## Background
A firm rents beach-cleaning equipment to towns, hotels and volunteer groups. It wants a tracked beach cleaning robot: a battery machine, steered by radio, that takes litter out of the top layer of sand and carries it off. Crews change daily. They drive into buried stones, skip the rinsing and bring the machine back full of weed and fishing line.

## Goals
- Clean a strip at least 1.15 m wide, down to 80 mm deep.
- Keep litter down to cigarette butts, 8 mm thick.
- Hold 100 L of loose litter, up to 50 kg, and empty it without lifting by hand.
- Work 5 hours on a charge, and recharge overnight from the firm's 58.4 V, 50 A chargers.
- Reach 4 km/h on firm sand and work on slopes of 15 degrees.
- Survive a 3 kN push against a buried obstacle.
- Carry the cleaning gear at least 300 mm above hard ground over kerbs and ramps.
- Lose all drive power when the stop button on the machine is pressed or the radio signal is lost.

## Constraints
- 150 machines a year, at a build cost of no more than €30,000 each.
- The firm's trailers have a bed of 2.9 m by 1.55 m and carry 750 kg.
- Mean ground pressure of at most 20 kPa with a full load of litter, so that the machine doesn't bog down in dry sand.
- Salt spray, rain, wet sand and hosing down.
- Parts that sand wears out must be changed at the depot with hand tools.
- The maker is a sheet-metal and welding shop. Tooling for the whole machine may cost €100,000, which must cover everything that needs a mould or a form.

**Design reasoning**

**Where the cleaning gear rides**

I start with the trailer, because it limits length and mass together. A tractor needs about 1.2 m for battery, drives and switchgear, and a sifter about 1.17 m. A towed sifter on its own wheels would need a drawbar of some 600 mm to turn, which makes 2.97 m and doesn't fit a 2.9 m bed. So the sifter hangs on a lift at the rear, close behind the tracks, and the machine comes to about 2,535 mm.

The price is overhang. The last track wheel stands 925 mm behind the front idlers, and the litter lies some 1.1 m behind that. I therefore put the 100 kg battery against the front wall, 888 mm ahead of the last wheel: 89 kg·m against 55 kg·m for 50 kg of litter. Tray and hatch are aluminium for the same reason.

For ground pressure I take the limit case of 750 kg plus 50 kg of litter on 925 mm of ground run. Tracks 200 mm wide would give 800 × 9.81 / (2 × 0.2 × 0.925) = 21 kPa, which is too much. At 270 mm it is 15.7 kPa.

**Letting sand fall and making litter climb**

A mesh belt would carry litter up well, but it has hundreds of links rubbing in salt sand, and a rental depot would be forever replacing them. I choose a shaking screen. It hangs on four rockers in bonded rubber bushes that twist. Two rods drive it, each with such a bush at the lower end and a sealed ball bearing at the upper, so no joint slides in the sand.

The screen rises at 12 degrees, or 17 at the working depth, as a saw-tooth: six slotted ramps of 76 mm with 34 mm risers, then a plain chute. The slots are 6 × 18 mm, because a butt is 8 mm thick. At 510 rpm the screen swings 17.5 mm each way, so 0.0175 × 53.4² = 50 m/s², about 5 g. That is meant to throw litter over each crest, and the riser stops it from sliding back. The climb isn't shown: at the working depth the ramps rise at 41 degrees, only 2 less than the throw, so both angles must still be worked out. A 750 W motor drives the shaft through a 5:1 toothed belt. A loose polyethylene sleeve covers the shaft between its drive parts. If line or weed grabs it, the sleeve stands still and the shaft turns on inside.

**Pull, dig and lift**

Each track has a 2 kW motor and a 46:1 hollow-shaft reducer, giving 270 Nm continuous and 400 Nm peak. Twelve sprocket teeth at 98.2 mm pitch make a radius of 187.5 mm, so both tracks pull 2.9 kN continuously and 4.3 kN at peak. On 15 degrees, 800 kg takes 2.0 kN of that and leaves about 0.8 kN for the cut and for drag in the sand. The brakes hold 2 × 8 × 46 / 0.1875 = 3.9 kN.

Where it carries torque, the 42CrMo4 drive shaft is thinnest in the reducer, at 32 mm. On the 27 mm left under the key seat, 400 Nm gives 104 MPa. The sprocket runs between a 2208 bearing on the chassis and a 2206 in the track frame. Both are self-aligning, since one seat sits in a bolted-on weldment. At peak torque one strand of the track pulls 2.1 kN more than the other. The outer bearing takes 0.71 of that, 1.5 kN, plus its share of the track's pre-tension, against a static rating of about 4.6 kN; the pre-tension is still to be set.

For the lift, depth and hatch I compare hydraulics with electric screws. I expect a pump, tank, cylinders and valves for three movements to cost more than four catalogue actuators, and oil on a beach is a bad day for a rental firm. The €30,000 aim settles it. The screws also lock themselves, so none of these movements needs a brake.

- **Lift.** Parallel arms 325 mm long keep the sifter upright. Sifter and litter, estimated at 253 kg, need at most 253 × 9.81 × 0.325 = 807 Nm, plus a little for the arms' own weight. Two 6 kN actuators on at least 108 mm give 1,300 Nm. People will clear weed and change the blade under the raised sifter, though, and self-locking screws alone mustn't guard them, so before release the arms need a steel prop to the chassis, and the scoop, which hangs on a screw of its own, a locking pin to the sifter frame. That guard is still missing: where prop and pin can be set from beside the sifter, and stow clear of all that moves, is to be worked out.
- **Depth.** The blade sits on a scoop that swings in the sifter frame. At full depth its edge is 427 mm below the pivot, so 3 kN asks for 1,280 Nm, plus the weight of the scoop and its sand, not yet added up. One 6 kN actuator on 277 mm holds 1,660 Nm there. The tracks' 4.3 kN peak would exceed it, so with the blade down the controllers must hold the pull to 3 kN, or 281 Nm a track; the model still allows 400 Nm.
- **Hatch.** Floor and rear wall swing out together. 61 kg of hatch and stuck litter at 290 mm needs about 174 Nm; 2.5 kN on 96 mm gives 240 Nm.

The blade's carrier is a 50 × 25 mm S355 bar across 1,300 mm. At full depth it slopes at 38.5 degrees. With all 3 kN on a stone at mid-span, the section through the middle screw hole then sees about 212 MPa (74 from the force along the slope, 138 from the force across it), against a yield of 345 MPa.

**What gets a mould**

At 150 machines most pieces are laser-cut, folded and welded, which is the shop's own trade. Plates locate on tubes through cut holes, and the bush seats that must line up are reamed after welding. Drive shafts, sprocket hubs and wheel spindles are turned.

The wheels are different: 20 a machine makes 3,000 a year. They are moulded in glass-filled nylon with 1 degree of draft, a parting line round the middle of the rim and bearing seats bored afterwards. Their caps and tyres are moulded too. An injection tool for a shell 1.3 m wide would swallow the tooling budget, so the shell is thermoformed in ASA over one plug, with drafted skirts, and trimmed on a router. The camera bezel and lamp pods have to follow its curves, and are printed in nylon.

**Power, stop and cables**

The firm's chargers fix the pack at 51.2 V. I take 230 Ah, or 11.8 kWh. Power passes a 200 A fuse, a keyed isolator and a contactor. The contactor's coil runs through the stop button and the radio receiver's stop relays, so either one drops every drive and closes the brakes. The switchgear stands on a deck above and behind the battery, under a folded cover.

Three cables cross to the sifter between the lift cranks, with a bow that takes up the travel, and end in one keyed plug. The shell's seven leads also share one plug, so it lifts off whole.

**Going together and coming apart**

The chassis is welded first. Axle housings, shafts and reducers go in, then the lift arms. Each track frame is built up with its ten wheels, slid over the shaft end and bolted to the chassis. Then come the motors, battery, actuators, deck and shell. The sifter is built apart. Wedges guide the hitch in from 30 mm aside, it hooks under a bar, and one tapered rod locks it.

For a new track, the front idler slides in about 18 mm once its clamping bolt and jack nuts are slackened, and the outer idler comes off. The blade comes off with seven screws, a wear strip with three and a sand deflector with two. With the track off, its guide comes down once eight screws are out. A 4 mm packing plate under a shaker bearing draws out to let a new belt through. The battery slides out forward once its plugs are pulled and the shell, the clamp strap and the front wall are off.

**Against the brief**

- Width: 1,298 mm against 1,150, met. Depth: the blade reaches 100 mm, but the pull and the screening at 80 mm are to be tested; at the usual 75 mm the tray's floor runs 33 mm above the sand and the side panels 19 mm.
- Butts: 6 mm slots, met for whole ones; squashed ones to be tested.
- Litter: missed if measured level, at an estimated 70 L; 100 L only heaped, to be tested. The hatch must reach about 150 mm further back, 30 L over 1.25 m of width and 0.16 m of depth; that still fits the trailer, but shifts the load rearward, and whether litter spreads that far from the chute is to be tested. Emptying is powered, met, but the sifter must be raised first.
- 5 hours: allows an average of 2.4 kW, but track and shaker motors at their ratings give 4.75 kW; the working average must be worked out, then tested. Recharge: 230 / 50 = 4.6 h, met.
- Speed: held to 4.5 km/h by the controllers; to be tested in sand.
- 15 degrees: the pull exceeds what the slope takes, but drag in loose sand is to be tested. I estimate that it tips backward at 20 degrees at worst; to be tested. That is too little: on 15 degrees the front lifts at a track force of 730 × 9.81 × cos 15° × tan 20° = 2.5 kN, and the brakes hold 3.9 kN. Before release, ballast in the nose, weaker brakes that still hold the slope, and a capped pull must be worked out together, with the longer hatch on. The ballast gets what that hatch, the prop and the blade's trip leave of the trailer's last 70 kg. The sifter has no weight to spare.
- 3 kN: the carrier holds, the depth actuator only if scoop and sand add no more than 380 Nm; the rest of the path is to be tested. The blade has no trip or spring, and current limits cap only the tracks' pull. From 4.5 km/h, stopping at 3 kN takes 680 × 1.25² / 2 / 3,000 = 0.18 m, and downhill on 15 degrees the weight adds up to 2.0 kN, so a trip must be worked out before release.
- Carrying height: about 365 mm against 300, met.
- Stop: both routes cut the one contactor; to be tested. If its contacts weld, the drives stay live, so a second cut-off must be designed in.
- Trailer: 2,535 × 1,393 mm over the pivot heads, or about 2,685 mm long with the longer hatch, on a bed of 2,900 × 1,550, met. Mass: 650 kg is the design figure, and adding up the pieces gives nearer 680, before ballast and the other additions; to be weighed.
- Ground pressure: 15.7 kPa mean at the limit mass against 20, met. The load leans rearward, so local sinking is to be tested.
- Salt and hosing: sealed bearings, paint and mostly stainless screws; to be tested.
- Wear parts: met except for the scoop's side plates, though one worn ramp costs a complete screen, and a worn guide disc at the idler a complete slider. The side plates are missed, as they are welded in and their front edges lie bare in the cut. A bolted strip of blade steel on the outside of each one stands 6 mm ahead of that edge, but beside it; how well it spares the plate is to be tested, and if the edge still wears, the strip must cover it too. Sand deflectors and track guides would have to be cut off if they were welded, so they are screwed on.
- Build cost and tooling: not costed; €30,000 and €100,000 still need a priced list of parts and tools, with the top box's formed ends. The electric actuators, laser-cut plate and formed shell serve them.

The model still has the shorter hatch, and it lacks the prop, the scoop's locking pin, the blade's trip, the second cut-off, the ballast, the weaker brakes and the capped pull.

design.py (build123d, millimetres) builds the pieces and their assembly, and ends with product, the parts list, where each made piece names the folder of its shop programs. Its other words: bodies: what moves as one, the first standing still; joins: how the copies of a body hold; joints: a tree, each at 0 in the pose drawn; loops: pins that close a linkage; couples: gears, screws, belts and cables; cables: drawn only; order: each copy with the way it comes from, and how far; show: about six seconds of the product at work; digs: goes into the ground; yearly: how many are made in a year; spec: the ratings, loads, sizes and flows of such a product; drives: what moves each axis; tools: tool points with their payload. Part 1 of 5:

FILE: design.py
"""Tracked beach cleaning robot: a battery tractor on two rubber tracks, with a sand sifter on a rear lift.

x runs across to the robot's left, y rearward from the front idlers, z up. Pairs of sizes in a side view are (y, z).
"""
import functools
import math
from collections import defaultdict

from build123d import *


SIDES = (1, -1)  # left, right

# ---- Standard sizes
PITCH = {3: 0.5, 4: 0.7, 5: 0.8, 6: 1, 8: 1.25, 10: 1.5, 12: 1.75, 16: 2}
CLEAR = {3: 3.4, 4: 4.5, 5: 5.5, 6: 6.6, 8: 9, 10: 11, 12: 13.5}
HEXAGON = {8: (13, 5.3), 10: (16, 6.4), 12: (18, 7.5), 16: (24, 10)}  # across flats, head height
BUTTON = {4: (7.6, 2.2, 2.5), 5: (9.5, 2.75, 3), 6: (10.5, 3.3, 4), 8: (14, 4.4, 5), 10: (17.5, 5.5, 6)}  # head diameter, height, key
SOCKET = {3: (5.5, 2.5), 4: (7, 3), 5: (8.5, 4), 6: (10, 5), 8: (13, 6)}  # head diameter, key
CHAMFER = 0.8  # on turned edges
LOCK_NUT, THIN_NUT = {12: (10.8, 14.4)}, {10: (5.6, 8.6), 12: (6.6, 10.2), 16: (8.6, 12.4)}  # hexagon's height, whole height
RIVET_NUT = {5: (7, 11, 7), 6: (9, 14, 9)}  # hole, length, length of its thread
WASHER = {10: (10.5, 20, 2), 12: (13, 24, 2.5)}  # ISO 7089
WHEEL_BEARING, AXLE_BEARING, HUB_BEARING, ROD_BEARING = (25, 52, 15), (40, 80, 23), (30, 62, 20), (65, 100, 18)  # 6205, 2208, 2206, 6013
CIRCLIP, CIRCLIP_GROOVE = (2.5, 7, 8.5, 3, 10), (83.5, 2.65)  # DIN 472, 80 x 2.5: thickness, width, lugs, plier holes, gap; its groove
RUBBER_BUSH, RUBBER_SLEEVE, BUSH_SPACER, BUSH_SHIM = (30, 20), (12.2, 18, 24), (12.5, 24, 8), (12.5, 24, 2)  # bonded bush: outside, length; its inner sleeve
INNER_PRESS, OUTER_PRESS, NYLON_PRESS, BUSH_PRESS = 0.015, 0.02, 0.09, 0.04  # interference of a ring on its shaft, in steel and in nylon, and of a rubber bush's shell
KEYS = {24: (8, 7, 4), 30: (8, 7, 4), 32: (10, 8, 5), 40: (12, 8, 5)}  # DIN 6885, by shaft: width, height, depth in the shaft

# ---- Pivots: a headed pin runs in a flanged bush and is piloted and screwed into a plug in the end of a cross tube
PIVOT_D, PIVOT_GRIP, PIVOT_PILOT, PIVOT_THREAD, PIVOT_TIP = 20, 14.5, 24, 16, 46
PIVOT_HEAD, PIVOT_SOCKET = (44, 12), (14, 8)
BUSH = (20, 23, 11.5, 30, 1.5)  # bore, outside, length, flange, flange thickness
TUBE_D, TUBE_WALL = 48.3, 4
BIG_TUBE_D, LIFT_TUBE_WALL, SCOOP_TUBE_WALL = 60.3, 10, 5  # the two that actuators bend
ALLOY_TUBE_D, ALLOY_TUBE_WALL = 60, 5
PLUG_COLLAR, PLUG_SPIGOT, END_PLAY = 8, 40, 0.5
PIVOT_SHIM = (20.1, 28, 2)  # DIN 988, picked from 0.2 to 2.5 thick to suit the weldments
PLUG_INSIDE = BUSH[4] + PIVOT_SHIM[2] + END_PLAY  # from a plate to the plug that turns against its bush
LUG_T, LUG_R, CLEVIS_D, LONG_SHOULDER = 10, 15, 12, 30  # tabs that the actuators' forks are pinned to

# ---- Tracks and wheels
TRACK_X, TRACK_W, TRACK_BAND, TRACK_BARS = 545, 270, 10, 28
TRACK_CORD = 2.5  # from the band's inside to its cords, where lugs and sprocket teeth both have a pitch of 98.2
TREAD_H, TREAD_BASE, TREAD_TOP, TREAD_STEP, TREAD_MIDDLE = 14, 36, 20, 26, 96
DRIVE_LUG_ROOT, DRIVE_LUG_TIP, DRIVE_LUG_H = (56, 46), (44, 22), 28  # width and length
RUN_Z = TREAD_H + TRACK_BAND
IDLER_R, ROAD_R, SPROCKET_R = 102, 82, 185
IDLER, AXLE = (0, RUN_Z + IDLER_R), (622, 398)
ROAD_Z, ROAD_Y, ROAD_STEP, REAR_Y = RUN_Z + ROAD_R, 260, 192, 925
ROAD_WHEELS = [(ROAD_Y + k * ROAD_STEP, ROAD_Z - 0.5) for k in range(3)]  # their tyres press into the track
REAR_WHEEL = (REAR_Y, ROAD_Z)
WHEEL_FACE, REAR_FACE = 130, 93  # from the track's middle to the wheels' outer faces
WHEEL_W, WHEEL_WALL, WHEEL_SPOKES, WHEEL_SPOKE_T, WHEEL_DRAFT = 42, 4, 16, 3.2, 1
IDLER_RIM_R, ROAD_RIM_R = 92, 60
WHEEL_HUB_R, WHEEL_HUB_DEPTHS = 30, (6, 62)  # depths count in from the outer face
BEARING_DEPTH, BEARING_GAP, WHEEL_SHOULDER, WHEEL_WASHER = 20, 4, 47, (17, 32, 5)
WHEEL_SEAL = (30, 52, 7)  # in the hub's inner end
WHEEL_SEAT, ROD_SEAT = WHEEL_BEARING[1] - NYLON_PRESS, ROD_BEARING[1] - OUTER_PRESS
SEAT_DEPTH = BEARING_DEPTH + 2 * WHEEL_BEARING[2] + BEARING_GAP
CAP_RISE, CAP_WALL, CAP_SKIRT, CAP_BARB = 4, 2, 7, 0.55
CAP_FLANGE, CAP_PRY_GAP = (58, 3), 1.5  # a screwdriver goes in under the flange's rim
CAP_GROOVE = (8.5, 3, 0.7)  # in the hub: depth of its outer side, width, and how deep it is cut
SPINDLE_D, SPINDLE_THREAD, SPINDLE_END_DEPTH = 30, 16, 1

# ---- Track frames
BEAM, BEAM_Y, BEAM_Z = (40, 80, 4), (55, 952), 116
GUIDE_W, GUIDE_T, GUIDE_LOW, GUIDE_Y, GUIDE_SKI = 62, 4, 34, (75, 952), (45, 22)  # a channel over the lugs, 3 clear each side; its ends are cut back
GUIDE_DISC_R, GUIDE_DISC_T, GUIDE_DISC_TAIL = 94, 8, 50  # the same gap round the idlers
SLIDER_T, SLIDER_H, SLIDER_TAIL, SLIDER_CHAMFER = 30, 69, 215, 3  # it fits the smallest bore that the beam's tolerances give
SLIDER_X = TRACK_X - (BEAM[0] - 2 * BEAM[2] - SLIDER_T) / 2  # the pinch bolt presses it on the beam's inner wall
PINCH_Y, PINCH_PAD = 140, (40, 12)
HEEL_Y, HEEL_TOP, JACK_PAD = (10, 35), 196, (30, 12, 44)
OUTRIGGER, OUTRIGGER_Y, OUTRIGGER_END = (50, 50, 4), (163, 775), 650
OUTRIGGER_Z = BEAM_Z + BEAM[1] / 2 + OUTRIGGER[1] / 2
JACK_Z, JACK_PAD_Y = OUTRIGGER_Z, OUTRIGGER_Y[0] - OUTRIGGER[0] / 2 - JACK_PAD[1]
FOOT, FOOT_BOLTS = (124, 96, 12), (86, 56)
STRUT_X, STRUT_D, STRUT_WALL, STRUT_L, STRUT_FOOT_D, STRUT_FOOT_WALL, STRUT_OVERLAP = 624, 42, 4, 315, 33.7, 3.2, 60
STRUT_END = (OUTRIGGER_Y[0] + OUTRIGGER[0] / 2, OUTRIGGER_Z - 1)
STRUT_SLOPE = math.degrees(math.atan2(AXLE[1] - STRUT_END[1], AXLE[0] - STRUT_END[0]))
LEG_SLOPE, LEG_BEND_R = 40, 85
KNUCKLE_R, KNUCKLE_T, KNUCKLE_REACH, KNUCKLE_FLAT, KNUCKLE_BORE, KNUCKLE_SEAT = 44, 50, 58, 52, 54, 26
HUB_CAP_D, HUB_CAP_T, HUB_CAP_PCD, HUB_FLOAT = 84, 5, 74, 2  # the hub bearing floats in the welded frame

CHASSIS_X, CHASSIS_T, CHASSIS_Y, CHASSIS_LOW = 315, 8, (-160, 845), 126
INNER_X = CHASSIS_X - CHASSIS_T
BELLY_Z, BELLY_T, BELLY_Y, BELLY_LIP = 135, 4, (-152, 836), 180
FRONT_WALL_TOP, FRONT_WALL_FLANGE, FRONT_WALL_BOLTS = 335, 52, [(-122, 205), (-122, 305)]
FLOOR_Z = BELLY_Z + BELLY_T
TOW_SLOT, TOW_SLOT_AT = (46, 70), (264, 198)
DECK_Z, DECK_T, DECK_X, DECK_Y, DECK_WALL_TOP = 535, 3, 312, (148, 685), 681  # its rear wall carries the isolator and the sifter's socket
DECK_RAIL, DECK_RAIL_Y, DECK_SCREW_X, DECK_SCREW_Y = (30, 30, 4), (175, 675), 290, (195, 425, 655)
DECK_COVER_T, DECK_COVER_FRONT, DECK_COVER_KNEE, DECK_COVER_LIP, DECK_COVER_SCREW_X = 2, 172, (636, 220), 22, (-240, 0, 240)  # knee: where its slope starts and ends
DECK_TOP = DECK_Z + DECK_T
# The battery stands against the front wall, where it balances the sifter.
BATTERY, BATTERY_CLAMP, BATTERY_CLAMP_Y, BATTERY_STOP = (550, 370, 240), (50, 3, 42), 50, (30, 30, 4)
BATTERY_HANDLE_X, BATTERY_HANDLE, BATTERY_HANDLE_DROP = 130, (140, 48, 14), 28  # width, reach, bar
RUNNER, RUNNER_X, RUNNER_SCREW_Y = (50, 364, 8), 200, (-150, 0, 150)
BATTERY_Y = BELLY_Y[0] + BELLY_T + BATTERY[1] / 2
BATTERY_STOP_L, BATTERY_STOP_X, BATTERY_GUIDE_Y, BATTERY_PLAY = 50, 130, (-50, 163), 1
BATTERY_PLUG_X, BATTERY_PLUG_Y, BATTERY_PLUG = (-40, 80, 40), -90, (26, 24)  # plus, signal, minus; diameter and height
BATTERY_TOP = FLOOR_Z + RUNNER[2] + BATTERY[2]
CLAMP_BOLT_Z = BATTERY_TOP + 28
BRACKET_W, BRACKET_T, BRACKET_LEG, BUFFER = 44, 5, 75, (30, 30)

# ---- Track drives: each shaft runs in two self-aligning bearings, and its reducer hangs on it with a torque arm
HOUSING_D, HOUSING_FLANGE, HOUSING_PCD, HOUSING_SPIGOT, HOUSING_BOSS = 160, 14, 130, (92, CHASSIS_T), (100, 37)
SEAL = (48, 62, 8)
REDUCER_BORE, REDUCER_DEPTH, REDUCER_NOSE, REDUCER_R, REDUCER_RATIO = 32, 125, 110, 78, 46
REDUCER_X, TORQUE_ARM = INNER_X - 10, 190
TORQUE_PIN = (AXLE[0] + TORQUE_ARM, AXLE[1])
MOTOR_AXIS, MOTOR_D, MOTOR_L, MOTOR_FLANGE, MOTOR_BOLTS, MOTOR_SHAFT, BRAKE = 69, 112, 185, (126, 10), 102, (24, 50), (108, 52)
SHAFT_X = (REDUCER_X - REDUCER_DEPTH + 2, STRUT_X + KNUCKLE_T / 2 - KNUCKLE_SEAT + HUB_BEARING[2] - 0.5)
SHAFT_KEYS = ((235, 80, REDUCER_BORE), (530, 80, AXLE_BEARING[0]))  # middle, length, shaft diameter
DISC_T, SPROCKET_W, DISC_BORE, DISC_WINDOWS, SLEEVE_D = 6, 60, 70, (6, 108, 60), 20
SPROCKET_TEETH, SPROCKET_PHASE = 12, 85
LUG_POCKET = (150, 20, 23, 10.5)  # radius and width of its floor, flank angle, corner radius
SPROCKET_HUB_X, SPROCKET_FLANGE, SPROCKET_PCD = (468, 588), (140, 14), 110
DISC_X = TRACK_X - SPROCKET_W / 2 - DISC_T

# ---- Lift
LIFT_PIVOT, LIFT_SPACING, LIFT_L, LIFT_POSE, LIFT_RANGE = (735, 495), 215, 325, -11, (-18, 59)
LINK_PIVOT, LINK_WAIST = (LIFT_PIVOT[0], LIFT_PIVOT[1] - LIFT_SPACING), 44
CRANK_X, CRANK_L, CRANK_ANGLE, LINK_X, LIFT_EYE_R, CRANK_HUB_R = 120, 155, -111, 160, 34, 44
ANCHOR, ANCHOR_TUBE, ANCHOR_AT, ANCHOR_FLANGE, ANCHOR_BOLTS = (235, 425), (60, 60, 4), (160, 425), (140, 80, 12), 104
HITCH_X, HITCH_T, HITCH_Y, HITCH_TUBE, HITCH_TUBE_AT = 205, 10, (1024, 1084), (30, 30, 3), (1064, 280)
HOOK_BAR, HOOK_BAR_D, DOCK_ROD, DOCK_ROD_D, DOCK_X = (1054, 520), 25, (1056, 332), 20, 192
DOCK_HOLE, DOCK_NOSE, DOCK_HANDLE = 21, (25, 12), (10, 100, 55)  # the rod's taper: length, tip; its handle: pin, and how far it stands out
DOCK_FRONT, DOCK_GUIDE, DOCK_GUIDE_Z = 1028, (45, 30), (315, 488)  # wedges that steer the hitch in from 30 aside: length, rise
# Screw actuators: pin to pin drawn in, stroke, tube, rod, motor diameter, motor length
LIFT_ACTUATOR, DEPTH_ACTUATOR, HATCH_ACTUATOR = (378, 200, 44, 30, 62, 115), (300, 100, 44, 30, 62, 85), (277, 150, 36, 26, 44, 85)
FORK_W, FORK_GAP, FORK_NECK, FORK_SLOT, GEARBOX_H = 29.6, 12.2, 30, 42, 48

# ---- Sifter frame and covers
SIFTER_X, PANEL_T, FRAME_T, COVER_T = 680, 2, 4, 2
FRAME_X = SIFTER_X - PANEL_T - FRAME_T
SIFTER_TOP, FACE_Y, COVER_KNEE, COVER_TAIL, COVER_SEAM = 698, 1236, 1902, (2090, 514), 335
PANEL_OUTLINE = [(1075, 335, 6), (1075, 498, 20), (1224, 700, 70), (1903, 700, 20), (2104, 503, 20), (2104, 104, 35), (1884, 98, 12), (1665, 232, 800), (1330, 323, 900)]
PANEL_SCREWS = [(1098, 478), (1102, 352), (1353, 673), (1613, 641), (1793, 680), (2088, 292), (2088, 178), (2066, 120)]
FRAME_WINDOWS = [[(1275, 485, 25), (1275, 625, 25), (1340, 655, 25), (1592, 655, 25), (1592, 470, 25)], [(1634, 470, 25), (1634, 655, 25), (1790, 655, 25), (1810, 628, 25), (1925, 628, 25), (2020, 530, 25), (2020, 470, 25)],
                 [(1200, 368, 10), (1235, 452, 20), (1570, 435, 25), (1570, 308, 25), (1335, 362, 200)],
                 [(1672, 275, 25), (1672, 435, 25), (2020, 435, 25), (2070, 405, 25), (2070, 140, 25), (1910, 132, 25), (1910, 298, 30), (1760, 298, 20), (1745, 230, 15)]]
FRONT_BEAM, FRONT_BEAM_T = [(1150, 340), (1092.5, 340), (1092.5, 493), (FACE_Y + 3.5, 512), (FACE_Y + 3.5, 576)], 3
BEAM_BACK_T, BEAM_DRAIN, BEAM_DRAIN_X = 2, 12, 430  # the plate that closes the front beam to a box, and its drains
TOP_TUBE, REAR_TOP_TUBE, TOP_TUBE_Y = (50, 50, 3), (50, 50, 2), (FACE_Y + 27, 1838)
SADDLE = 48  # dock ribs, hatch anchor and hangers reach across a top tube's walls and are welded into its corners, flush under the covers
TOP_TUBE_Z = SIFTER_TOP - COVER_T - TOP_TUBE[1] / 2
COVER_SCREW_X, COVER_RIB, COVER_RIB_X, COVER_RIB_Y = (310, 356, 653), (14, 470, 3), (92, 250, 500), 1650
MESH_T, MESH_X, MESH_Z, MESH_HOLE, MESH_PITCH, MESH_ROWS, MESH_SCREW_Z = 2, (206, 670), (548, 668), 8, 11, 6, 560
MESH_SCREW_X = (230, 438, 646)
TOP_BOX, TOP_BOX_Y, TOP_BOX_R, TOP_BOX_T = (400, 240, 228), 1280, 22, 2
BOX_END, BOX_END_R, BOX_END_DRAFT, BOX_END_LAP = 26, 12, 3, 8  # a formed cap: depth, edge radius, draft, lap on the hood
GRILLE, GRILLE_AT = (14, 12.5, 5, 66), 112  # rows, pitch, slot height and length; its middle above the box's foot
BOX_FLOOR_T, BOX_FLOOR_LIP, BOX_SCREW_Y, BOX_SCREW_Z, MAST_SLOT = 3, 28, 100, 17, (64, 135, 1310)

# ---- Scoop
SCOOP_X, SCOOP_T, SCOOP_PIVOT, SCOOP_TUBE, DEPTH_RANGE = 650, 5, (1620, 405), (1345, 385), (-4, 8.5)
WORK_LIFT, WORK_DEPTH = -12, 5  # the blade cuts 75 below the sand that the treads press into, or 100 at full depth; the tray's floor is 33 above it
SCOOP_OUTLINE = [(1164, 26, 13), (1545, 138, 200), (1690, 194, 8), (1680, 455, 40), (1520, 482, 40), (1303, 428, 35), (1303, 304, 6), (1208, 279, 8)]
SCOOP_WINDOW = [(1268, 188, 4), (1506, 270, 6), (1470, 305, 10), (1392, 305, 10), (1296, 260, 8)]
TIE_BAR, TIE_BAR_D = (1296, 282), 25
DEPTH_PIN, MAST_PIN = (1345, 440), (1325, 790)
BLADE_ORIGIN, BLADE_SLOPE = (1216, 69), 30  # the carrier's middle: blade sizes count along and above this slope
CARRIER, BLADE_SPAN, BLADE_T, BLADE_LAND, BLADE_BEVEL, BLADE_BOLTS = (50, 25), (-72, 70), 8, 2, 30, (7, 200)
CARRIER_SCREW, CARRIER_DOWEL = -15, 13
DEFLECTOR_Y, DEFLECTOR_L, DEFLECTOR_T, DEFLECTOR_ANGLE, DEFLECTOR_TOP = 1208, 122, 3, 38, 262  # they turn the sand in, away from the rockers
DEFLECTOR_FOOT, DEFLECTOR_FOOT_Z, DEFLECTOR_SCREW_PITCH = (22, 120, 8), 185, 90  # a flat bar behind each one, tapped for its screws
WEAR_STRIP, WEAR_STRIP_AT, WEAR_SCREW_PITCH = (150, 28, 6), (84, 8), 55  # its middle lies so far up a side plate's front edge, and so far in from it
# The screen is a saw-tooth: litter is thrown over each crest, and the riser behind it stops it from sliding back.
SCREEN_ORIGIN, SCREEN_SLOPE = (1255, 98), 12  # its first valley: screen sizes count along and above this slope
SCREEN_T, SCREEN_PANELS, RAMP, RISER, CHUTE = 1.5, 6, 76, 34, (92, 14)  # chute: the plain last ramp and its hem
TOOTH_PITCH, TOOTH_ANGLE = math.hypot(RAMP, RISER), math.degrees(math.atan2(RISER, RAMP))
SCREEN_SLOT, SCREEN_PITCH, SCREEN_ROWS, SCREEN_COLUMNS = (6, 18), 9, (14, 36, 58), 43  # a cigarette butt is 8 thick
RIB, RIB_AT, RIB_TOP, STRINGER_T, STRINGER_LOW = (40, 40, 2), (42, 458), -4, 3, -30
CHEEK_X, CHEEK_T = 602, 4
CHEEK_OUTLINE = [(-1, -1, 0), (18, -46, 4), (70, -46, 20), (150, -58, 60), (260, -34, 100), (430, -47, 40), (484, -47, 6), (489, -6, 6), (585, 35.5, 2), (585, 112, 25), (64, 112, 25), (44, 19, 3)]
# At 510 rpm the screen swings 17.5 each way, 26 degrees steeper than its slope: 5 g.
ROCKER_PIVOTS, ROCKER_L, ROCKER_ANGLE, ROCKER_T, ROCKER_R, ROCKER_SWING = ((1336, 187), (1530, 250)), 120, -52, 12, 21, 9.5
ROCKER_X = SCOOP_X - BUSH_SHIM[2] - BUSH_SPACER[2] - RUBBER_SLEEVE[2] / 2  # the shims are picked to suit the weldments
SHOULDER = (12, 10, 16, 18, 8)  # ISO 7379: shoulder, thread, thread length, head, head height
SHAKER, SHAKER_D, THROW, ROD_L, ROD_T, ROD_ANGLE = (1500, 430), 30, 14, 210, 20, 255
ROD_X, ROD_RIM, ROD_SHOULDER = CHEEK_X - BUSH_SHIM[2] - RUBBER_SLEEVE[2] / 2, 11, 92
ECCENTRIC_X, ECCENTRIC_COLLAR, WEIGHT_T, WEIGHT_R, WEIGHT_HUB_R = (576, 605.8), 72, 20, 90, 29
FLANGE_UNIT = (148, 80, 117, 13, 31, 40.2)  # UCFL206: length, width, bolt spacing, flange, housing and whole height
FLANGE_UNIT_HOLE, FLANGE_UNIT_GRUB, FLANGE_UNIT_ANGLE, PACKING_T = 16, 35.5, 15, 4
FLANGE_UNIT_X = SCOOP_X - PACKING_T
BELT_X, BELT_W, BELT_PITCH, PULLEY_TEETH, BELT_CENTRES, BELT_ANGLE = -519, 15, 5, (18, 90), 172.9, 90  # centres for a 635 mm belt
SHAKER_KEYS = ((581, 40), (-581, 40), (BELT_X - 7, 32))  # middle, length
MOTOR_PLATE_X, MOTOR_PLATE_T, SHAKER_MOTOR, SHAKER_MOTOR_BOLTS, SHAKER_MOTOR_SHAFT = -495, 5, (90, 150), 74, (14, 52)
GUARD, GUARD_T, GUARD_SPAN, GUARD_FOOT, GUARD_SLOT = (160, 50), 1.5, (-82, 222), 20, 34
GUARD_SCREW_Y, SHOE_TOP, SHOE_SCREW_Z = 50, 30, -45
WRAP_SLEEVE, WRAP_SLEEVE_X = (40, 4.5), (-488, 552)  # it stands still on the shaft if line or weed takes hold of it

SILL, TRAY_LIP, TRAY_X, TRAY_T, TRAY_TOP, TRAY_SCREW = (1866, 148), (1786, 224), 632, 3, 310, (1880, 275)
HATCH_PIVOT, HATCH_X, HATCH_T, HATCH_END_T, HATCH_RANGE = (2066, 468), 627, 2.5, 3, (0, 70)
HATCH_TOP_Y, HATCH_REAR, HATCH_FLOOR, HATCH_DRAINS = HATCH_PIVOT[0] + (ALLOY_TUBE_D + HATCH_T) / 2, 2190, 113, (30, 40, 5, 170)  # drains: count, pitch, width, length
HATCH_WALL = [(HATCH_TOP_Y, 476), (HATCH_TOP_Y, 425), (HATCH_REAR, 380), (HATCH_REAR, 153), (2150, HATCH_FLOOR), (1932, HATCH_FLOOR), (1897, 133)]
HATCH_LEVER, HATCH_LEVER_ANGLE, HATCH_ANCHOR, HANGER_X, HANGER_T = 125, 195, (1716, 598), 647, 6

# ---- Electrics. Units: length, width, height; their feet take M5 screws beyond each end
CONTROLLER, SMALL_CONTROLLER, CONVERTER, CONTROL_CONVERTER, RECEIVER = (180, 100, 58), (140, 84, 46), (170, 110, 56), (90, 60, 32), (76, 56, 26)
CONTACTOR, FUSE, BUSBAR, ENCLOSURE = (62, 62, 70), (110, 40, 36), (130, 56, 40), (150, 110, 56)
ISOLATOR, ISOLATOR_AT, BULKHEAD_AT, BULKHEAD_FLANGE = (56, 44, 28), (-160, 643), (0, 600), (84, 50, 5)  # on the deck's rear wall, at (x, z); isolator: diameter, depth, stud spacing
AERIAL = (9, 150)
UNIT_FOOT, ENCLOSURE_WALL, LID_T, LID_SCREWS, GLAND_Y, GLAND_Z = 9, 3, 4, (138, 98), (-28, 0, 28), 36
UNIT_FOOT_T, SHELL_SOCKET, SIFTER_PLUG = 5.5, (60, 40, 46), (44, 36, 30)
CONTROL_FUSE, CHARGE_SOCKET, REAR_SOCKET_AT = (50, 26, 28), (60, 56, 36), (755, 560)  # a socket on the inside of each chassis side
BOARD, BOARD_HOLES, BOARD_HOLE_D, BOARD_Z = (120, 80, 1.6), (110, 70), 3.2, 9

SHELL_WALL, SHELL_LOW, SHELL_TAIL = 4, 203, 862
# Control points of its style lines, nose to tail: crown (y, z); shoulder, valley, fender edge and rim (x, y, z).
SHELL_ROWS = [
    ((-349, 110), (110, -349, 110), (145, -347, 110), (185, -345, 110), (215, -340, 104)),
    ((-340, 205), (122, -340, 205), (162, -335, 205), (222, -332, 216), (256, -326, 196)),
    ((-335, 300), (145, -333, 300), (222, -292, 290), (335, -266, 298), (370, -254, 270)),
    ((-326, 420), (178, -314, 420), (288, -192, 360), (468, -158, 368), (498, -158, 330)),
    ((-274, 535), (220, -266, 528), (332, -45, 438), (556, -45, 442), (584, -45, 402)),
    ((-152, 630), (260, -144, 622), (380, 100, 520), (590, 105, 518), (616, 108, 480)),
    ((20, 715), (295, 30, 692), (420, 250, 598), (608, 268, 592), (634, 262, 558)),
    ((220, 757), (322, 220, 735), (442, 400, 670), (620, 415, 666), (644, 408, 630)),
    ((430, 757), (335, 430, 757), (450, 535, 718), (624, 540, 727), (647, 540, 690)),
    ((590, 757), (340, 590, 757), (450, 660, 728), (624, 668, 745), (647, 668, 708)),
    ((720, 757), (340, 720, 757), (448, 770, 720), (624, 790, 722), (647, 775, 688)),
    ((820, 757), (335, 820, 757), (435, 830, 650), (624, 848, 625), (647, 832, 608)),
    ((870, 735), (320, 870, 725), (425, 862, 520), (626, 870, 500), (650, 856, 490)),
    ((905, 560), (310, 905, 550), (420, 902, 400), (632, 902, 380), (658, 888, 370)),
    ((945, 110), (305, 945, 110), (420, 945, 110), (650, 945, 110), (680, 930, 104)),
]
SHELL_RIM = 11  # the rim's place in a section, counted in control points from the crown
CROWN_Z, PANEL_Y = 757, 650
KEY_X, BEACON_X, LIGHT_SWITCH_X, STOP_X = -94, 0, 68, 120
PANEL_HOLE, PANEL_UNIT_DEPTH = 22.3, 42  # 22 mm control units
LOUVRES, LOUVRE_Y, LOUVRE_PITCH, LOUVRE_W, LOUVRE_L, LOUVRE_GROWTH = 6, 45, 22, 8, 70, 14
CAMERA_ROW, CAMERA_WINDOW = 4.25, (98, 84, 10)  # window seen from above: width, length, corner radius
LAMP_X, LAMP_Y, LAMP_Z, LAMP = 533, 262, 639, (132, 38, 40)
LAMP_CABLE = (6.5, 7.1)  # row and place of the hole under each lamp pod
FRONT_MOUNT, REAR_MOUNT = (3.84, 6.1), (11.1, 6.4)  # row and place in the section
LAMP_SCREW_X, GLUE_LINE = (-40, 40), 0.15
POD_L, POD_RISE, POD_WALL, POD_TAIL, POD_TAIL_SKEW = 175, 0.12, 3, 423, 0.1
BEZEL, BEZEL_RISE, CAMERA, CAMERA_DEPTH, CAMERA_SCREWS = (118, 132, 18), 5, (86, 98, 11), 26, [(-28, 0), (28, 0)]
SEALING_WASHER, WASHER_SQUEEZE = (8.4, 30, 3), 0.45
GROMMET, AERIAL_GROMMET, CLIP_HOLE = (36, 44, 54, 47), (9, 14, 20, 17), 3.2  # grommets: bore, panel hole, flange, lip


# ---- Geometry
UP, DOWN, REAR, FRONT = (0, 0, 1), (0, 0, -1), (0, 1, 0), (0, -1, 0)
LOW, HIGH = (Align.CENTER, Align.CENTER, Align.MIN), (Align.CENTER, Align.CENTER, Align.MAX)


def polar(centre, length, angle):
    return centre[0] + length * math.cos(math.radians(angle)), centre[1] + length * math.sin(math.radians(angle))


def on_screen(along, above):
    return polar(polar(SCREEN_ORIGIN, along, SCREEN_SLOPE), above, SCREEN_SLOPE + 90)


def on_blade(along, above):
    return polar(polar(BLADE_ORIGIN, along, BLADE_SLOPE), above, BLADE_SLOPE + 90)


def corners(length, width):
    return [(a * length / 2, b * width / 2) for a in SIDES for b in SIDES]


def outline(points):
    """A polygon; a third number at a point rounds that corner."""
    with BuildSketch() as sketch:
        with BuildLine():
            Polyline([p[:2] for p in points], close=True)
        make_face()
        for p in points:
            if len(p) > 2 and p[2]:
                fillet(sketch.vertices().sort_by_distance((p[0], p[1], 0))[0], p[2])
    return sketch.sketch


def wrap(circles, grow=0):
    """What a taut band round these circles (x, y, r) encloses; they are listed anticlockwise."""
    normals = []
    for a, b in zip(circles, circles[1:] + circles[:1]):
        normals.append(math.degrees(math.atan2(b[1] - a[1], b[0] - a[0]) - math.acos((a[2] - b[2]) / math.dist(a[:2], b[:2]))))
    with BuildSketch() as sketch:
        with BuildLine():
            for k, (a, b) in enumerate(zip(circles, circles[1:] + circles[:1])):
                start, sweep = normals[k - 1], (normals[k] - normals[k - 1]) % 360
                ThreePointArc(*(polar(a, a[2] + grow, start + sweep * share) for share in (0, 0.5, 1)))
                Line(polar(a, a[2] + grow, normals[k]), polar(b, b[2] + grow, normals[k]))
        make_face()
    return sketch.sketch


def folded(points, thickness, radius):
    """The section of a sheet whose middle follows the points, bent with that inside radius."""
    ways = [(Vector(b) - Vector(a)).normalized() for a, b in zip(points, points[1:])]
    faces = {1: [], -1: []}
    for point, before, after in zip(points, ways[:1] + ways, ways + ways[-1:]):
        mitre, turn = (before + after) / (1 + before.dot(after)), before.cross(after).Z
        for hand, face in faces.items():
            bend = 0 if abs(turn) < 1e-6 else radius + thickness * (turn * hand < 0)
            face.append((point[0] - hand * mitre.Y * thickness / 2, point[1] + hand * mitre.X * thickness / 2, bend))
    return outline(faces[1] + faces[-1][::-1])


def holes(d, points):
    with BuildSketch() as sketch:
        with Locations(*points):
            Circle(d / 2)
    return sketch.sketch


def perforated(shape, hole, points):
    """A face with a copy of one hole at each point."""
    return Face(shape.wire(), [Pos(*at) * hole.wire() for at in points])


def evenly(count, pitch, middle=0):
    return [middle + (k - (count - 1) / 2) * pitch for k in range(count)]


def box_section(width, height, wall):
    with BuildSketch() as sketch:
        RectangleRounded(width, height, 1.5 * wall)
        RectangleRounded(width - 2 * wall, height - 2 * wall, 0.5 * wall, mode=Mode.SUBTRACT)
    return sketch.sketch


def angle_section(width, height, wall):
    return outline([(0, 0), (width, 0), (width, wall), (wall, wall), (wall, height), (0, height)])


def keyed_bore(d, play=0):
    """A bore with its DIN 6885 keyway toward +x."""
    width, height, depth = KEYS[d]
    with BuildSketch() as sketch:
        Circle((d + play) / 2)
        Rectangle(d / 2 + height - depth + 0.3, width + play, align=(Align.MIN, Align.CENTER))
    return sketch.sketch


def side_plate(shape, thickness, *cuts):
    """A flat piece that stands in the side view, half of its thickness to each side."""
    with BuildPart() as plate:
        with BuildSketch(Plane.YZ):
            add(shape)
            for cut in cuts:
                add(cut, mode=Mode.SUBTRACT)
        extrude(amount=thickness / 2, both=True)
    return plate.part


def tube(d, wall, length):
    """Round tube or, without a wall, bar along x."""
    return side_plate(holes(d, [(0, 0)]), length, *([holes(d - 2 * wall, [(0, 0)])] if wall else []))


def stepped(start, steps, chamfer=CHAMFER):
    """Half the outline (r, z) of a row of cylinders (diameter, where it ends), with every outside corner chamfered."""
    points = []
    for k, (d, end) in enumerate(steps):
        rises, falls = k == 0 or steps[k - 1][0] < d, k == len(steps) - 1 or steps[k + 1][0] < d
        points += [(d / 2 - chamfer, start), (d / 2, start + chamfer)] if rises else [(d / 2, start)]
        points += [(d / 2, end - chamfer), (d / 2 - chamfer, end)] if falls else [(d / 2, end)]
        start = end
    return points


def bored(start, steps, chamfer=CHAMFER):
    """The same for a bore."""
    return [(-r, z) for r, z in stepped(start, [(-d, end) for d, end in steps], chamfer)]


def turned(outside, bore=None):
    """The solid of revolution about z between two outlines."""
    with BuildPart() as part:
        with BuildSketch(Plane.XZ):
            add(outline(outside + (bore or [(0, outside[0][1]), (0, outside[-1][1])])[::-1]))
        revolve(axis=Axis.Z)
    return part.part


def ring(bore, d, length, start=0):
    return turned([(d / 2, start), (d / 2, start + length)], [(bore / 2, start), (bore / 2, start + length)])


def drill_depth(d, depth):
    return depth + 3 * PITCH[d]


def drill_point(d):
    return d / 2 / math.tan(math.radians(59))


def tapped(d, depth):
    """A blind tapped hole down from z = 0, with the drilled hole and its point below the thread."""
    core, floor = (d - PITCH[d]) / 2, -drill_depth(d, depth)
    return turned([(d / 2, 0), (d / 2, -depth), (core, -depth), (core, floor)], [(0, 0), (0, floor - drill_point(2 * core))])


def key_seat(d, length):
    """The pocket for a key in a shaft along z, on its +x side."""
    width, _, depth = KEYS[d]
    with BuildPart() as seat:
        with BuildSketch(Plane.YZ.offset(d / 2 - depth)):
            SlotOverall(length, width, rotation=90)
        extrude(amount=2 * depth)
    return seat.part


def facing(origin, z, x=None):
    """A place whose z axis points that way."""
    return Location(Plane(origin=origin, x_dir=x, z_dir=z))


def outward(side, x, at, turn=0):
    """A place on the left or right side, at (y, z), whose z axis points out; its x axis is turned up from the rear."""
    return facing((side * x, *at), (side, 0, 0), (0, *polar((0, 0), 1, turn)))


LIFT_EYE, LINK_EYE = polar(LIFT_PIVOT, LIFT_L, LIFT_POSE), polar(LINK_PIVOT, LIFT_L, LIFT_POSE)
CRANK_PIN = polar(LIFT_PIVOT, CRANK_L, LIFT_POSE + CRANK_ANGLE)
HATCH_PIN = polar(HATCH_PIVOT, HATCH_LEVER, HATCH_LEVER_ANGLE)
ROCKER_PINS = [polar(pivot, ROCKER_L, ROCKER_ANGLE) for pivot in ROCKER_PIVOTS]
THROW_ANGLE = ROD_ANGLE + 90
ROD_EYE = polar(SHAKER, THROW, THROW_ANGLE)
ROD_PIN = polar(ROD_EYE, ROD_L, ROD_ANGLE)
SHAKER_MOTOR_AT = polar(SHAKER, BELT_CENTRES, BELT_ANGLE)
FLANGE_UNIT_BOLTS = [polar(SHAKER, FLANGE_UNIT[2] / 2, angle) for angle in (FLANGE_UNIT_ANGLE, FLANGE_UNIT_ANGLE + 180)]
OUTRIGGER_BOLTS = [[(y + a, OUTRIGGER_Z + b) for a, b in corners(*FOOT_BOLTS)] for y in OUTRIGGER_Y]
HOUSING_BOLTS = [polar(AXLE, HOUSING_PCD / 2, 90 * k) for k in range(4)]
ANCHOR_BOLT_AT = [(ANCHOR_AT[0] + way * ANCHOR_BOLTS / 2, ANCHOR_AT[1]) for way in SIDES]
SHAKER_MOTOR_BOLT_AT = [(SHAKER_MOTOR_AT[0] + a, SHAKER_MOTOR_AT[1] + b) for a, b in corners(SHAKER_MOTOR_BOLTS, SHAKER_MOTOR_BOLTS)]
GUARD_SCREWS = [(SHAKER[0] + way * GUARD_SCREW_Y, SHAKER[1] + GUARD_SPAN[1] + 12) for way in SIDES]
SHOE_SCREWS = [(SHAKER[0] + way * GUARD_SCREW_Y, SHAKER[1] + SHOE_SCREW_Z) for way in SIDES]
# What stands on the deck and on the top box's floor: piece, sizes, x, y and the way its length lies
DECK_UNITS = [("Traction controller", CONTROLLER, 222, 525, 90), ("Traction controller", CONTROLLER, -222, 525, 90),
              ("Deck enclosure", ENCLOSURE, 78, 533, 90), ("Deck enclosure", ENCLOSURE, -78, 533, 90),
              ("Main fuse", FUSE, -132, 235, 0), ("Contactor", CONTACTOR, -128, 305, 0), ("Distribution block", BUSBAR, 10, 320, 0),
              ("Converter", CONVERTER, 177, 245, 0), ("Control converter", CONTROL_CONVERTER, -245, 280, 90), ("Radio receiver", RECEIVER, 150, 335, 0),
              ("Control fuse", CONTROL_FUSE, -150, 368, 0)]
AERIAL_AT = (DECK_UNITS[9][2] + RECEIVER[0] / 2 - 12, DECK_UNITS[9][3])
BOX_UNITS = [("Sifter enclosure", ENCLOSURE, -120, TOP_BOX_Y + 18, 90), ("Shaker controller", SMALL_CONTROLLER, 120, TOP_BOX_Y + 18, 90)]
DECK_GROMMETS = PLUS_GROMMET, MINUS_GROMMET, LIFT_GROMMET, MOTOR_GROMMET, _ = (-15, 235), (45, 235), (-64, 382), (228, 381), (-228, 381)
WALL_GROMMETS = [(side * 280, 570) for side in SIDES]
BOX_GROMMETS = [(side * 30, TOP_BOX_Y - 83) for side in SIDES]
BOX_FLOOR_SCREWS = [(side * 47, TOP_TUBE_Y[0]) for side in SIDES]


def unit_screws(size, x, y, angle):
    return [polar((x, y), way * (size[0] / 2 + UNIT_FOOT), angle) for way in SIDES]


REAR_SOCKET_SCREWS = unit_screws(SHELL_SOCKET, *REAR_SOCKET_AT, 0)
BULKHEAD_SCREWS = [(BULKHEAD_AT[0] + side * (BULKHEAD_FLANGE[0] / 2 - UNIT_FOOT), BULKHEAD_AT[1]) for side in SIDES]


# ---- The shell's surface
def blend(points, t):
    """The cubic B-spline of these control points, from t = 0 at the first to their number less one at the last."""
    ends = [points[0] * 2 - points[1], *points, points[-1] * 2 - points[-2]]
    i = min(int(t), len(points) - 2)
    u = t - i
    weights = ((1 - u) ** 3, 3 * u ** 3 - 6 * u * u + 4, 3 * (u + u * u - u ** 3) + 1, u ** 3)
    return sum((p * (w / 6) for p, w in zip(ends[i:i + 4], weights)), Vector())


@functools.cache
def shell_section(row):
    """Control points across the shell, from the foot of one drafted skirt over the crown to the other."""
    crown = blend([Vector(0, *r[0]) for r in SHELL_ROWS], row)
    shoulder, valley, edge, rim = (blend([Vector(r[k]) for r in SHELL_ROWS], row) for k in (1, 2, 3, 4))

    def mix(a, b, share):
        return a + (b - a) * share

    past = mix(edge, rim, 1.5)
    foot = Vector(past.X + 0.12 * (past.Z - 40), past.Y, 40)
    half = [crown + Vector(0.3 * shoulder.X, 0), crown + Vector(0.6 * shoulder.X, 0), shoulder, mix(shoulder, valley, 0.55), valley,
            mix(valley, edge, 0.15), mix(valley, edge, 0.55), mix(valley, edge, 0.88), edge, mix(edge, rim, 0.45), rim,
            past, mix(past, foot, 0.1), mix(past, foot, 0.4), foot]
    return [Vector(-p.X, p.Y, p.Z) for p in reversed(half)] + [crown] + half


def shell_point(row, across, depth=0):
    """A point at that depth under the shell's outside, and the outward normal there."""
    def at(r, a):
        return blend(shell_section(r), 15 + a)

    normal = (at(row, across + 0.01) - at(row, across - 0.01)).cross(at(row + 0.01, across) - at(row - 0.01, across)).normalized()
    return at(row, across) - normal * depth, normal


@functools.cache
def shell_skin(depth):
    ribs = [Edge.make_spline([shell_point(r / 3, a / 2 - 15, depth)[0] for a in range(61)], parameters=list(range(61))) for r in range(3 * len(SHELL_ROWS) - 2)]
    return Shell.make_loft([Wire([rib]) for rib in ribs]).face()


def beside_skin(shape, skin, above):
    """The part of a solid that lies above, or below, a face that cuts right through it."""
    halves = sorted(Compound(shape.split(skin, keep=Keep.ALL)).solids(), key=lambda s: s.center().Z)
    return halves[-1 if above else 0]


def shell_rim():
    """The left rim from nose to tail; the shell is trimmed to it as seen from above."""
    return [shell_point(r / 4, SHELL_RIM)[0] for r in range(4, 51)]


def shell_outline():
    rim = [(p.X, p.Y) for p in shell_rim()]
    with BuildSketch() as outline:
        with BuildLine():
            Spline(rim)
            Polyline(rim[-1], (0, rim[-1][1]), (0, rim[0][1] - 40), (rim[0][0] - 50, rim[0][1] - 40), rim[0])
        make_face()
        mirror(about=Plane.YZ)
    return outline.sketch


def shell_openings():
    """Routed from above: the louvres and the camera window, each as centre y, width, length and corner radius."""
    louvres = [(LOUVRE_Y + k * LOUVRE_PITCH, LOUVRE_L + k * LOUVRE_GROWTH, LOUVRE_W, LOUVRE_W / 2 - 0.5) for k in range(LOUVRES)]
    return louvres + [(round(shell_point(CAMERA_ROW, 0, SHELL_WALL / 2)[0].Y), *CAMERA_WINDOW)]


def shell_holes():
    """Round holes: a point outside, the outward normal and the diameter."""
    up = Vector(0, 0, 1)
    holes = [(Vector(x, PANEL_Y, CROWN_Z), up, 16.2 if x == LIGHT_SWITCH_X else PANEL_HOLE) for x in (KEY_X, BEACON_X, LIGHT_SWITCH_X, STOP_X)]
    holes += [(*shell_point(row, side * across), 9) for row, across in (FRONT_MOUNT, REAR_MOUNT) for side in SIDES]
    return holes + [(*shell_point(LAMP_CABLE[0], side * LAMP_CABLE[1]), 12) for side in SIDES]


@functools.cache
def make_shell():
    with BuildPart() as blank:
        with BuildSketch(Plane.XY.offset(SHELL_LOW)):
            add(shell_outline())
            split(bisect_by=Plane.XZ.offset(-SHELL_TAIL))
        extrude(amount=CROWN_Z)
    with BuildPart() as shell:
        add(beside_skin(beside_skin(blank.solid(), shell_skin(0), above=False), shell_skin(SHELL_WALL), above=True))
        with BuildSketch():
            for y, width, length, radius in shell_openings():
                with Locations((0, y)):
                    RectangleRounded(width, length, radius)
        extrude(amount=2 * CROWN_Z, mode=Mode.SUBTRACT)
        for point, normal, d in shell_holes():
            with Locations(Plane(point, z_dir=normal)):
                Cylinder(d / 2, 6 * SHELL_WALL, mode=Mode.SUBTRACT)
    return shell.part


# ---- Shell fittings
def camera_plane():
    point, normal = shell_point(CAMERA_ROW, 0)
    return Plane(point, x_dir=(1, 0, 0), z_dir=normal)


def bonded_on_shell(solid):
    """What is left of a solid above the shell and its glue line."""
    return beside_skin(solid, Pos(0, 0, GLUE_LINE) * shell_skin(0), above=True)


def make_camera_bezel():
    plane = camera_plane()
    with BuildPart() as flange:
        with BuildSketch(plane.offset(BEZEL_RISE)):
            RectangleRounded(*BEZEL)
        extrude(amount=-CAMERA_DEPTH)
        fillet(flange.faces().sort_by(Axis(plane.origin, plane.z_dir))[-1].edges(), 3)
    with BuildPart() as bezel:
        add(bonded_on_shell(flange.solid()))
        with BuildSketch(plane):
            RectangleRounded(CAMERA[0] + 6.6, CAMERA[1] + 6.6, CAMERA[2] + 3.3)
        extrude(amount=-CAMERA_DEPTH - 3)
        with BuildSketch(plane.offset(-CAMERA_DEPTH)):
            RectangleRounded(CAMERA[0] + 0.6, CAMERA[1] + 0.6, CAMERA[2] + 0.3)
        extrude(amount=2 * CAMERA_DEPTH, mode=Mode.SUBTRACT)
        with BuildSketch(plane):
            add(holes(CLEAR[4], CAMERA_SCREWS))
            Circle(7)
        extrude(amount=-2 * CAMERA_DEPTH, mode=Mode.SUBTRACT)
    return bezel.part


@functools.cache
def make_left_lamp_pod():
    """A fairing on the fender that carries a light bar on its front wall."""
    front, top = LAMP_Y + LAMP[1], LAMP_Z + LAMP[2] / 2 + 2

    def block(inset):
        with BuildPart() as body:
            with BuildSketch(Plane.XZ.offset(-front - inset)):
                with Locations((LAMP_X, top - inset)):
                    RectangleRounded(LAMP[0] - 2 * inset, 110, 14 - inset, align=(Align.CENTER, Align.MAX))
            extrude(amount=POD_L, dir=(0, 1, POD_RISE))
        return body.solid()

    with BuildPart() as pod:
        add(bonded_on_shell(block(0)))
        add(block(POD_WALL), mode=Mode.SUBTRACT)
        split(bisect_by=Plane((LAMP_X, POD_TAIL, 0), z_dir=(POD_TAIL_SKEW, -1, 0)))  # no feather edge
        with BuildSketch(Plane.XZ.offset(-front)):
            add(holes(CLEAR[5], [(LAMP_X + x, LAMP_Z + 3) for x in LAMP_SCREW_X]))
            add(holes(10, [(LAMP_X, LAMP_Z + 3)]))
        extrude(amount=-2 * POD_WALL, mode=Mode.SUBTRACT)
    return pod.part


def make_right_lamp_pod():
    with BuildPart() as pod:
        add(mirror(make_left_lamp_pod(), about=Plane.YZ, mode=Mode.PRIVATE))
    return pod.part


def shell_seat(mount, side):
    """The place where a rubber mount stands on its bracket, square to the shell."""
    point, normal = shell_point(mount[0], side * mount[1])
    way = Vector(0, normal.Y, normal.Z).normalized()
    return Plane(point - way * (SHELL_WALL + BUFFER[1]), x_dir=(side, 0, 0), z_dir=way)


def shell_bracket(mount):
    heel = CHASSIS_X + BRACKET_T / 2 - shell_seat(mount, 1).origin.X
    with BuildPart() as bracket:
        with BuildSketch(Plane.XZ):
            add(folded([(20, -BRACKET_T / 2), (heel, -BRACKET_T / 2), (heel, -BRACKET_LEG)], BRACKET_T, 6))
        extrude(amount=BRACKET_W / 2, both=True)
        Cylinder(CLEAR[8] / 2, 3 * BRACKET_T, mode=Mode.SUBTRACT)
    return bracket.part


def make_front_shell_bracket():
    return shell_bracket(FRONT_MOUNT)


def make_rear_shell_bracket():
    return shell_bracket(REAR_MOUNT)


# ---- Chassis
RUNNER_SCREWS = [(side * RUNNER_X, BATTERY_Y + y) for side in SIDES for y in RUNNER_SCREW_Y]
COUNTERSUNK_HEAD, RUNNER_SINK = 2.24, 1  # diameters of the thread; depth of the runners' screw heads
RUNNER_COUNTERSINK = 6 * COUNTERSUNK_HEAD + 2 * RUNNER_SINK
DECK_COVER_SCREW_Y, DECK_COVER_SCREW_Z = DECK_Y[0] + 9, DECK_WALL_TOP - 12
DECK_COVER_X, DECK_COVER_TOP = DECK_X + 1, DECK_WALL_TOP + 1 + DECK_COVER_T
DECK_COVER = [(DECK_COVER_FRONT, DECK_TOP + DECK_COVER_T / 2), (DECK_COVER_FRONT, DECK_COVER_KNEE[0]), (DECK_COVER_KNEE[1], DECK_COVER_TOP - DECK_COVER_T / 2),
              (DECK_Y[1] + DECK_COVER_T / 2, DECK_COVER_TOP - DECK_COVER_T / 2), (DECK_Y[1] + DECK_COVER_T / 2, DECK_COVER_TOP - DECK_COVER_LIP)]


def make_chassis_side():
    front, rear = CHASSIS_Y
    shape = outline([(front, CHASSIS_LOW, 5), (rear, CHASSIS_LOW, 10), (rear, 480, 30), (775, 632, 10), (715, 612, 15), (690, DECK_Z, 10),
                     (DECK_Y[0] - 20, DECK_Z, 30), (-20, 410, 40), (front, 340, 10)])
    window = outline([(275, 190, 25), (520, 190, 25), (520, 300, 25), (275, 300, 25)])
    return side_plate(shape, CHASSIS_T, window, holes(HOUSING_SPIGOT[0] + 0.3, [AXLE]), holes(CLEAR[10], HOUSING_BOLTS), holes(BUSH[1], [LIFT_PIVOT, LINK_PIVOT]),
                      holes(CLEAR[12], [*OUTRIGGER_BOLTS[0], *OUTRIGGER_BOLTS[1], *ANCHOR_BOLT_AT, TORQUE_PIN]), holes(8, [(BATTERY_CLAMP_Y, CLAMP_BOLT_Z)]),
                      holes(CLEAR[10], FRONT_WALL_BOLTS), holes(5, REAR_SOCKET_SCREWS))


def make_belly_pan():
    rear, floor = BELLY_Y[1] - BELLY_T / 2, BELLY_Z + BELLY_T / 2
    with BuildPart() as pan:
        with BuildSketch(Plane.YZ):
            add(folded([(BELLY_Y[0], floor), (rear, floor), (rear, BELLY_LIP)], BELLY_T, BELLY_T))
        extrude(amount=INNER_X, both=True)
        with BuildSketch(Plane.XY.offset(floor)):  # sand drains
            with Locations(*[(x, 700) for x in (-200, 0, 200)]):
                SlotOverall(80, 20)
            add(holes(6, RUNNER_SCREWS))
        extrude(amount=BELLY_T, both=True, mode=Mode.SUBTRACT)
    return pan.part


def make_front_wall():
    """Bolted in, so that the battery slides out forward; washers fill the gap at each end."""
    x, front, back = INNER_X - WASHER[10][2] - BELLY_T / 2, BELLY_Y[0] + BELLY_T / 2, BELLY_Y[0] + FRONT_WALL_FLANGE
    with BuildPart() as wall:
        with BuildSketch(Plane.XY.offset(FLOOR_Z + 1)):
            add(folded([(-x, back), (-x, front), (x, front), (x, back)], BELLY_T, BELLY_T))
        extrude(amount=FRONT_WALL_TOP - FLOOR_Z - 1)
        with BuildSketch(Plane.XZ.offset(-front)):  # towing eyes
            with Locations(*[(side * TOW_SLOT_AT[0], TOW_SLOT_AT[1]) for side in SIDES]):
                RectangleRounded(*TOW_SLOT, 8)
        extrude(amount=BELLY_T, both=True, mode=Mode.SUBTRACT)
        with BuildSketch(Plane.YZ):
            add(holes(CLEAR[10], FRONT_WALL_BOLTS))
        extrude(amount=CHASSIS_X, both=True, mode=Mode.SUBTRACT)
    return wall.part


def make_cross_tube():
    """In line with the rear outriggers, it carries their bending from side to side."""
    return side_plate(box_section(*OUTRIGGER), 2 * INNER_X)


def make_battery_stop():
    return side_plate(angle_section(*BATTERY_STOP), BATTERY_STOP_L)


def make_battery_runner():
    with BuildPart() as runner:
        with BuildSketch():
            RectangleRounded(*RUNNER[:2], 8)
        extrude(amount=RUNNER[2])
        with Locations(*[(0, y, RUNNER[2]) for y in RUNNER_SCREW_Y]):  # the heads lie below the sliding face
            CounterSinkHole(CLEAR[6] / 2, RUNNER_COUNTERSINK / 2, counter_sink_angle=90)
    return runner.part


def make_battery_clamp():
    width, thickness, height = BATTERY_CLAMP
    x = INNER_X - thickness / 2
    with BuildPart() as clamp:
        with BuildSketch(Plane.XZ):
            add(folded([(-x, height), (-x, thickness / 2), (x, thickness / 2), (x, height)], thickness, thickness))
        extrude(amount=width / 2, both=True)
        with BuildSketch(Plane.YZ):
            with Locations((0, CLAMP_BOLT_Z - BATTERY_TOP)):  # it is pushed down on the battery before its bolts are tightened
                SlotCenterToCenter(6, CLEAR[8], rotation=90)
        extrude(amount=CHASSIS_X, both=True, mode=Mode.SUBTRACT)
    return clamp.part

def make_deck_rail():
    with BuildPart() as rail:
        add(side_plate(angle_section(*DECK_RAIL), DECK_RAIL_Y[1] - DECK_RAIL_Y[0]))
        with BuildSketch():
            add(holes(RIVET_NUT[6][0], [(y - sum(DECK_RAIL_Y) / 2, INNER_X - DECK_SCREW_X) for y in DECK_SCREW_Y]))
        extrude(amount=DECK_RAIL[2], mode=Mode.SUBTRACT)
    return rail.part


def make_deck():
    floor, wall = DECK_Z + DECK_T / 2, DECK_Y[1] - DECK_T / 2
    with BuildPart() as deck:
        add(side_plate(folded([(DECK_Y[0], floor), (wall, floor), (wall, DECK_WALL_TOP)], DECK_T, DECK_T), 2 * DECK_X))
        with BuildSketch(Plane.XY.offset(floor)):
            add(holes(CLEAR[6], [(side * DECK_SCREW_X, y) for side in SIDES for y in DECK_SCREW_Y]))
            add(holes(RIVET_NUT[5][0], [at for _, *unit in DECK_UNITS for at in unit_screws(*unit)] + [(x, DECK_COVER_SCREW_Y) for x in DECK_COVER_SCREW_X]))
            add(holes(GROMMET[1], DECK_GROMMETS))
        extrude(amount=DECK_T, both=True, mode=Mode.SUBTRACT)
        with BuildSketch(Plane.XZ.offset(-wall)):
            add(holes(RIVET_NUT[5][0], [(x, DECK_COVER_SCREW_Z) for x in DECK_COVER_SCREW_X] + BULKHEAD_SCREWS))
            add(holes(GROMMET[1], WALL_GROMMETS))
            add(holes(PANEL_HOLE, [ISOLATOR_AT]))
            with Locations(BULKHEAD_AT):
                RectangleRounded(SIFTER_PLUG[1] + 9, SIFTER_PLUG[2] + 7, 4)
        extrude(amount=DECK_T, both=True, mode=Mode.SUBTRACT)
    return deck.part


def make_deck_cover():
    """Keeps rain, spray, sand and tools off the power terminals."""
    with BuildPart() as cover:
        add(side_plate(folded([(DECK_Y[0], DECK_COVER[0][1]), *DECK_COVER], DECK_COVER_T, DECK_COVER_T), 2 * DECK_COVER_X))
        with BuildSketch():
            add(holes(CLEAR[5], [(x, DECK_COVER_SCREW_Y) for x in DECK_COVER_SCREW_X]))
            add(holes(AERIAL_GROMMET[1], [AERIAL_AT]))
        extrude(amount=DECK_COVER_TOP, mode=Mode.SUBTRACT)
        with BuildSketch(Plane.XZ.offset(-DECK_Y[1])):
            add(holes(CLEAR[5], [(x, DECK_COVER_SCREW_Z) for x in DECK_COVER_SCREW_X]))
        extrude(amount=-DECK_COVER_T, mode=Mode.SUBTRACT)
    return cover.part


def make_deck_cover_end():
    """It reaches down past the deck's edge."""
    front, rear, low = DECK_COVER_FRONT - DECK_COVER_T / 2, DECK_Y[1] + DECK_COVER_T, DECK_Z + 2
    return side_plate(outline([(front, low), (rear, low), (rear, DECK_COVER_TOP, 4), (DECK_COVER_KNEE[1], DECK_COVER_TOP, 4), (front, DECK_COVER_KNEE[0], 4)]), DECK_COVER_T)


# ---- Track drive; these pieces lie along z, which is x on the robot
AXLE_HOUSING = (stepped(-HOUSING_SPIGOT[1], [(HOUSING_SPIGOT[0], 0), (HOUSING_D, HOUSING_FLANGE), HOUSING_BOSS]),
                bored(-HOUSING_SPIGOT[1], [(AXLE_BEARING[1] - OUTER_PRESS, AXLE_BEARING[2]), (SEAL[1], HOUSING_BOSS[1])]))
HOUSING_TAPS = [polar((0, 0), HOUSING_PCD / 2, 90 * k) for k in range(4)]
HUB_SEAT_X = STRUT_X + KNUCKLE_T / 2 - KNUCKLE_SEAT
SHAFT_STEPS = [(REDUCER_BORE - 0.02, CHASSIS_X + 0.5), (AXLE_BEARING[0] + INNER_PRESS, CHASSIS_X + AXLE_BEARING[2]), (SEAL[0], SPROCKET_HUB_X[0]),
               (AXLE_BEARING[0] - 0.02, HUB_SEAT_X), (HUB_BEARING[0] + INNER_PRESS, SHAFT_X[1])]
SHAFT_TAP, SHAFT_WASHER = (12, 28), (46, 6)
SPROCKET_HUB = (stepped(SPROCKET_HUB_X[0], [(DISC_BORE, DISC_X - SPROCKET_FLANGE[1]), (SPROCKET_FLANGE[0], DISC_X), (DISC_BORE - 0.3, SPROCKET_HUB_X[1])]),
                bored(SPROCKET_HUB_X[0], [(AXLE_BEARING[0], SPROCKET_HUB_X[1])]))
SPROCKET_GRUB_X = SPROCKET_HUB_X[0] + 11
SPROCKET_BOLTS = [polar((0, 0), SPROCKET_PCD / 2, 45 + 90 * k) for k in range(4)]


def make_axle_housing():
    with BuildPart() as housing:
        add(turned(*AXLE_HOUSING))
        Cylinder(CIRCLIP_GROOVE[0] / 2, CIRCLIP_GROOVE[1], align=HIGH, mode=Mode.SUBTRACT)
        with Locations(*HOUSING_TAPS):
            Hole(5)
    return housing.part


def make_drive_shaft():
    with BuildPart() as shaft:
        add(turned(stepped(SHAFT_X[0], SHAFT_STEPS)))
        for middle, length, d in SHAFT_KEYS:
            add(Pos(0, 0, middle) * key_seat(d, length), mode=Mode.SUBTRACT)
        add(facing((0, 0, SHAFT_X[0]), (0, 0, -1)) * tapped(*SHAFT_TAP), mode=Mode.SUBTRACT)
        add(turned([(2.5, SHAFT_X[1]), (0, SHAFT_X[1] - 2.5 * math.sqrt(3))], [(0, SHAFT_X[1])]), mode=Mode.SUBTRACT)  # centre hole
    return shaft.part


def make_shaft_washer():
    return ring(CLEAR[12], *SHAFT_WASHER)


def make_sprocket_hub():
    with BuildPart() as hub:
        add(turned(*SPROCKET_HUB))
        with BuildSketch(Plane.XY.offset(SPROCKET_HUB_X[0])):
            add(keyed_bore(AXLE_BEARING[0]))
            add(holes(CLEAR[12], SPROCKET_BOLTS))
        extrude(amount=SPROCKET_HUB_X[1] - SPROCKET_HUB_X[0], mode=Mode.SUBTRACT)
        with Locations(facing((0, 0, SPROCKET_GRUB_X), (-1, 0, 0))):
            Cylinder(4, DISC_BORE, align=LOW, mode=Mode.SUBTRACT)
    return hub.part


def sprocket_face(bolt_hole):
    count, radius, d = DISC_WINDOWS
    with BuildSketch() as face:
        Circle(SPROCKET_R)
        Circle(DISC_BORE / 2, mode=Mode.SUBTRACT)
        add(holes(bolt_hole, SPROCKET_BOLTS), mode=Mode.SUBTRACT)
        with PolarLocations(radius, count):  # sand falls out through these
            Circle(d / 2, mode=Mode.SUBTRACT)
    return face.sketch
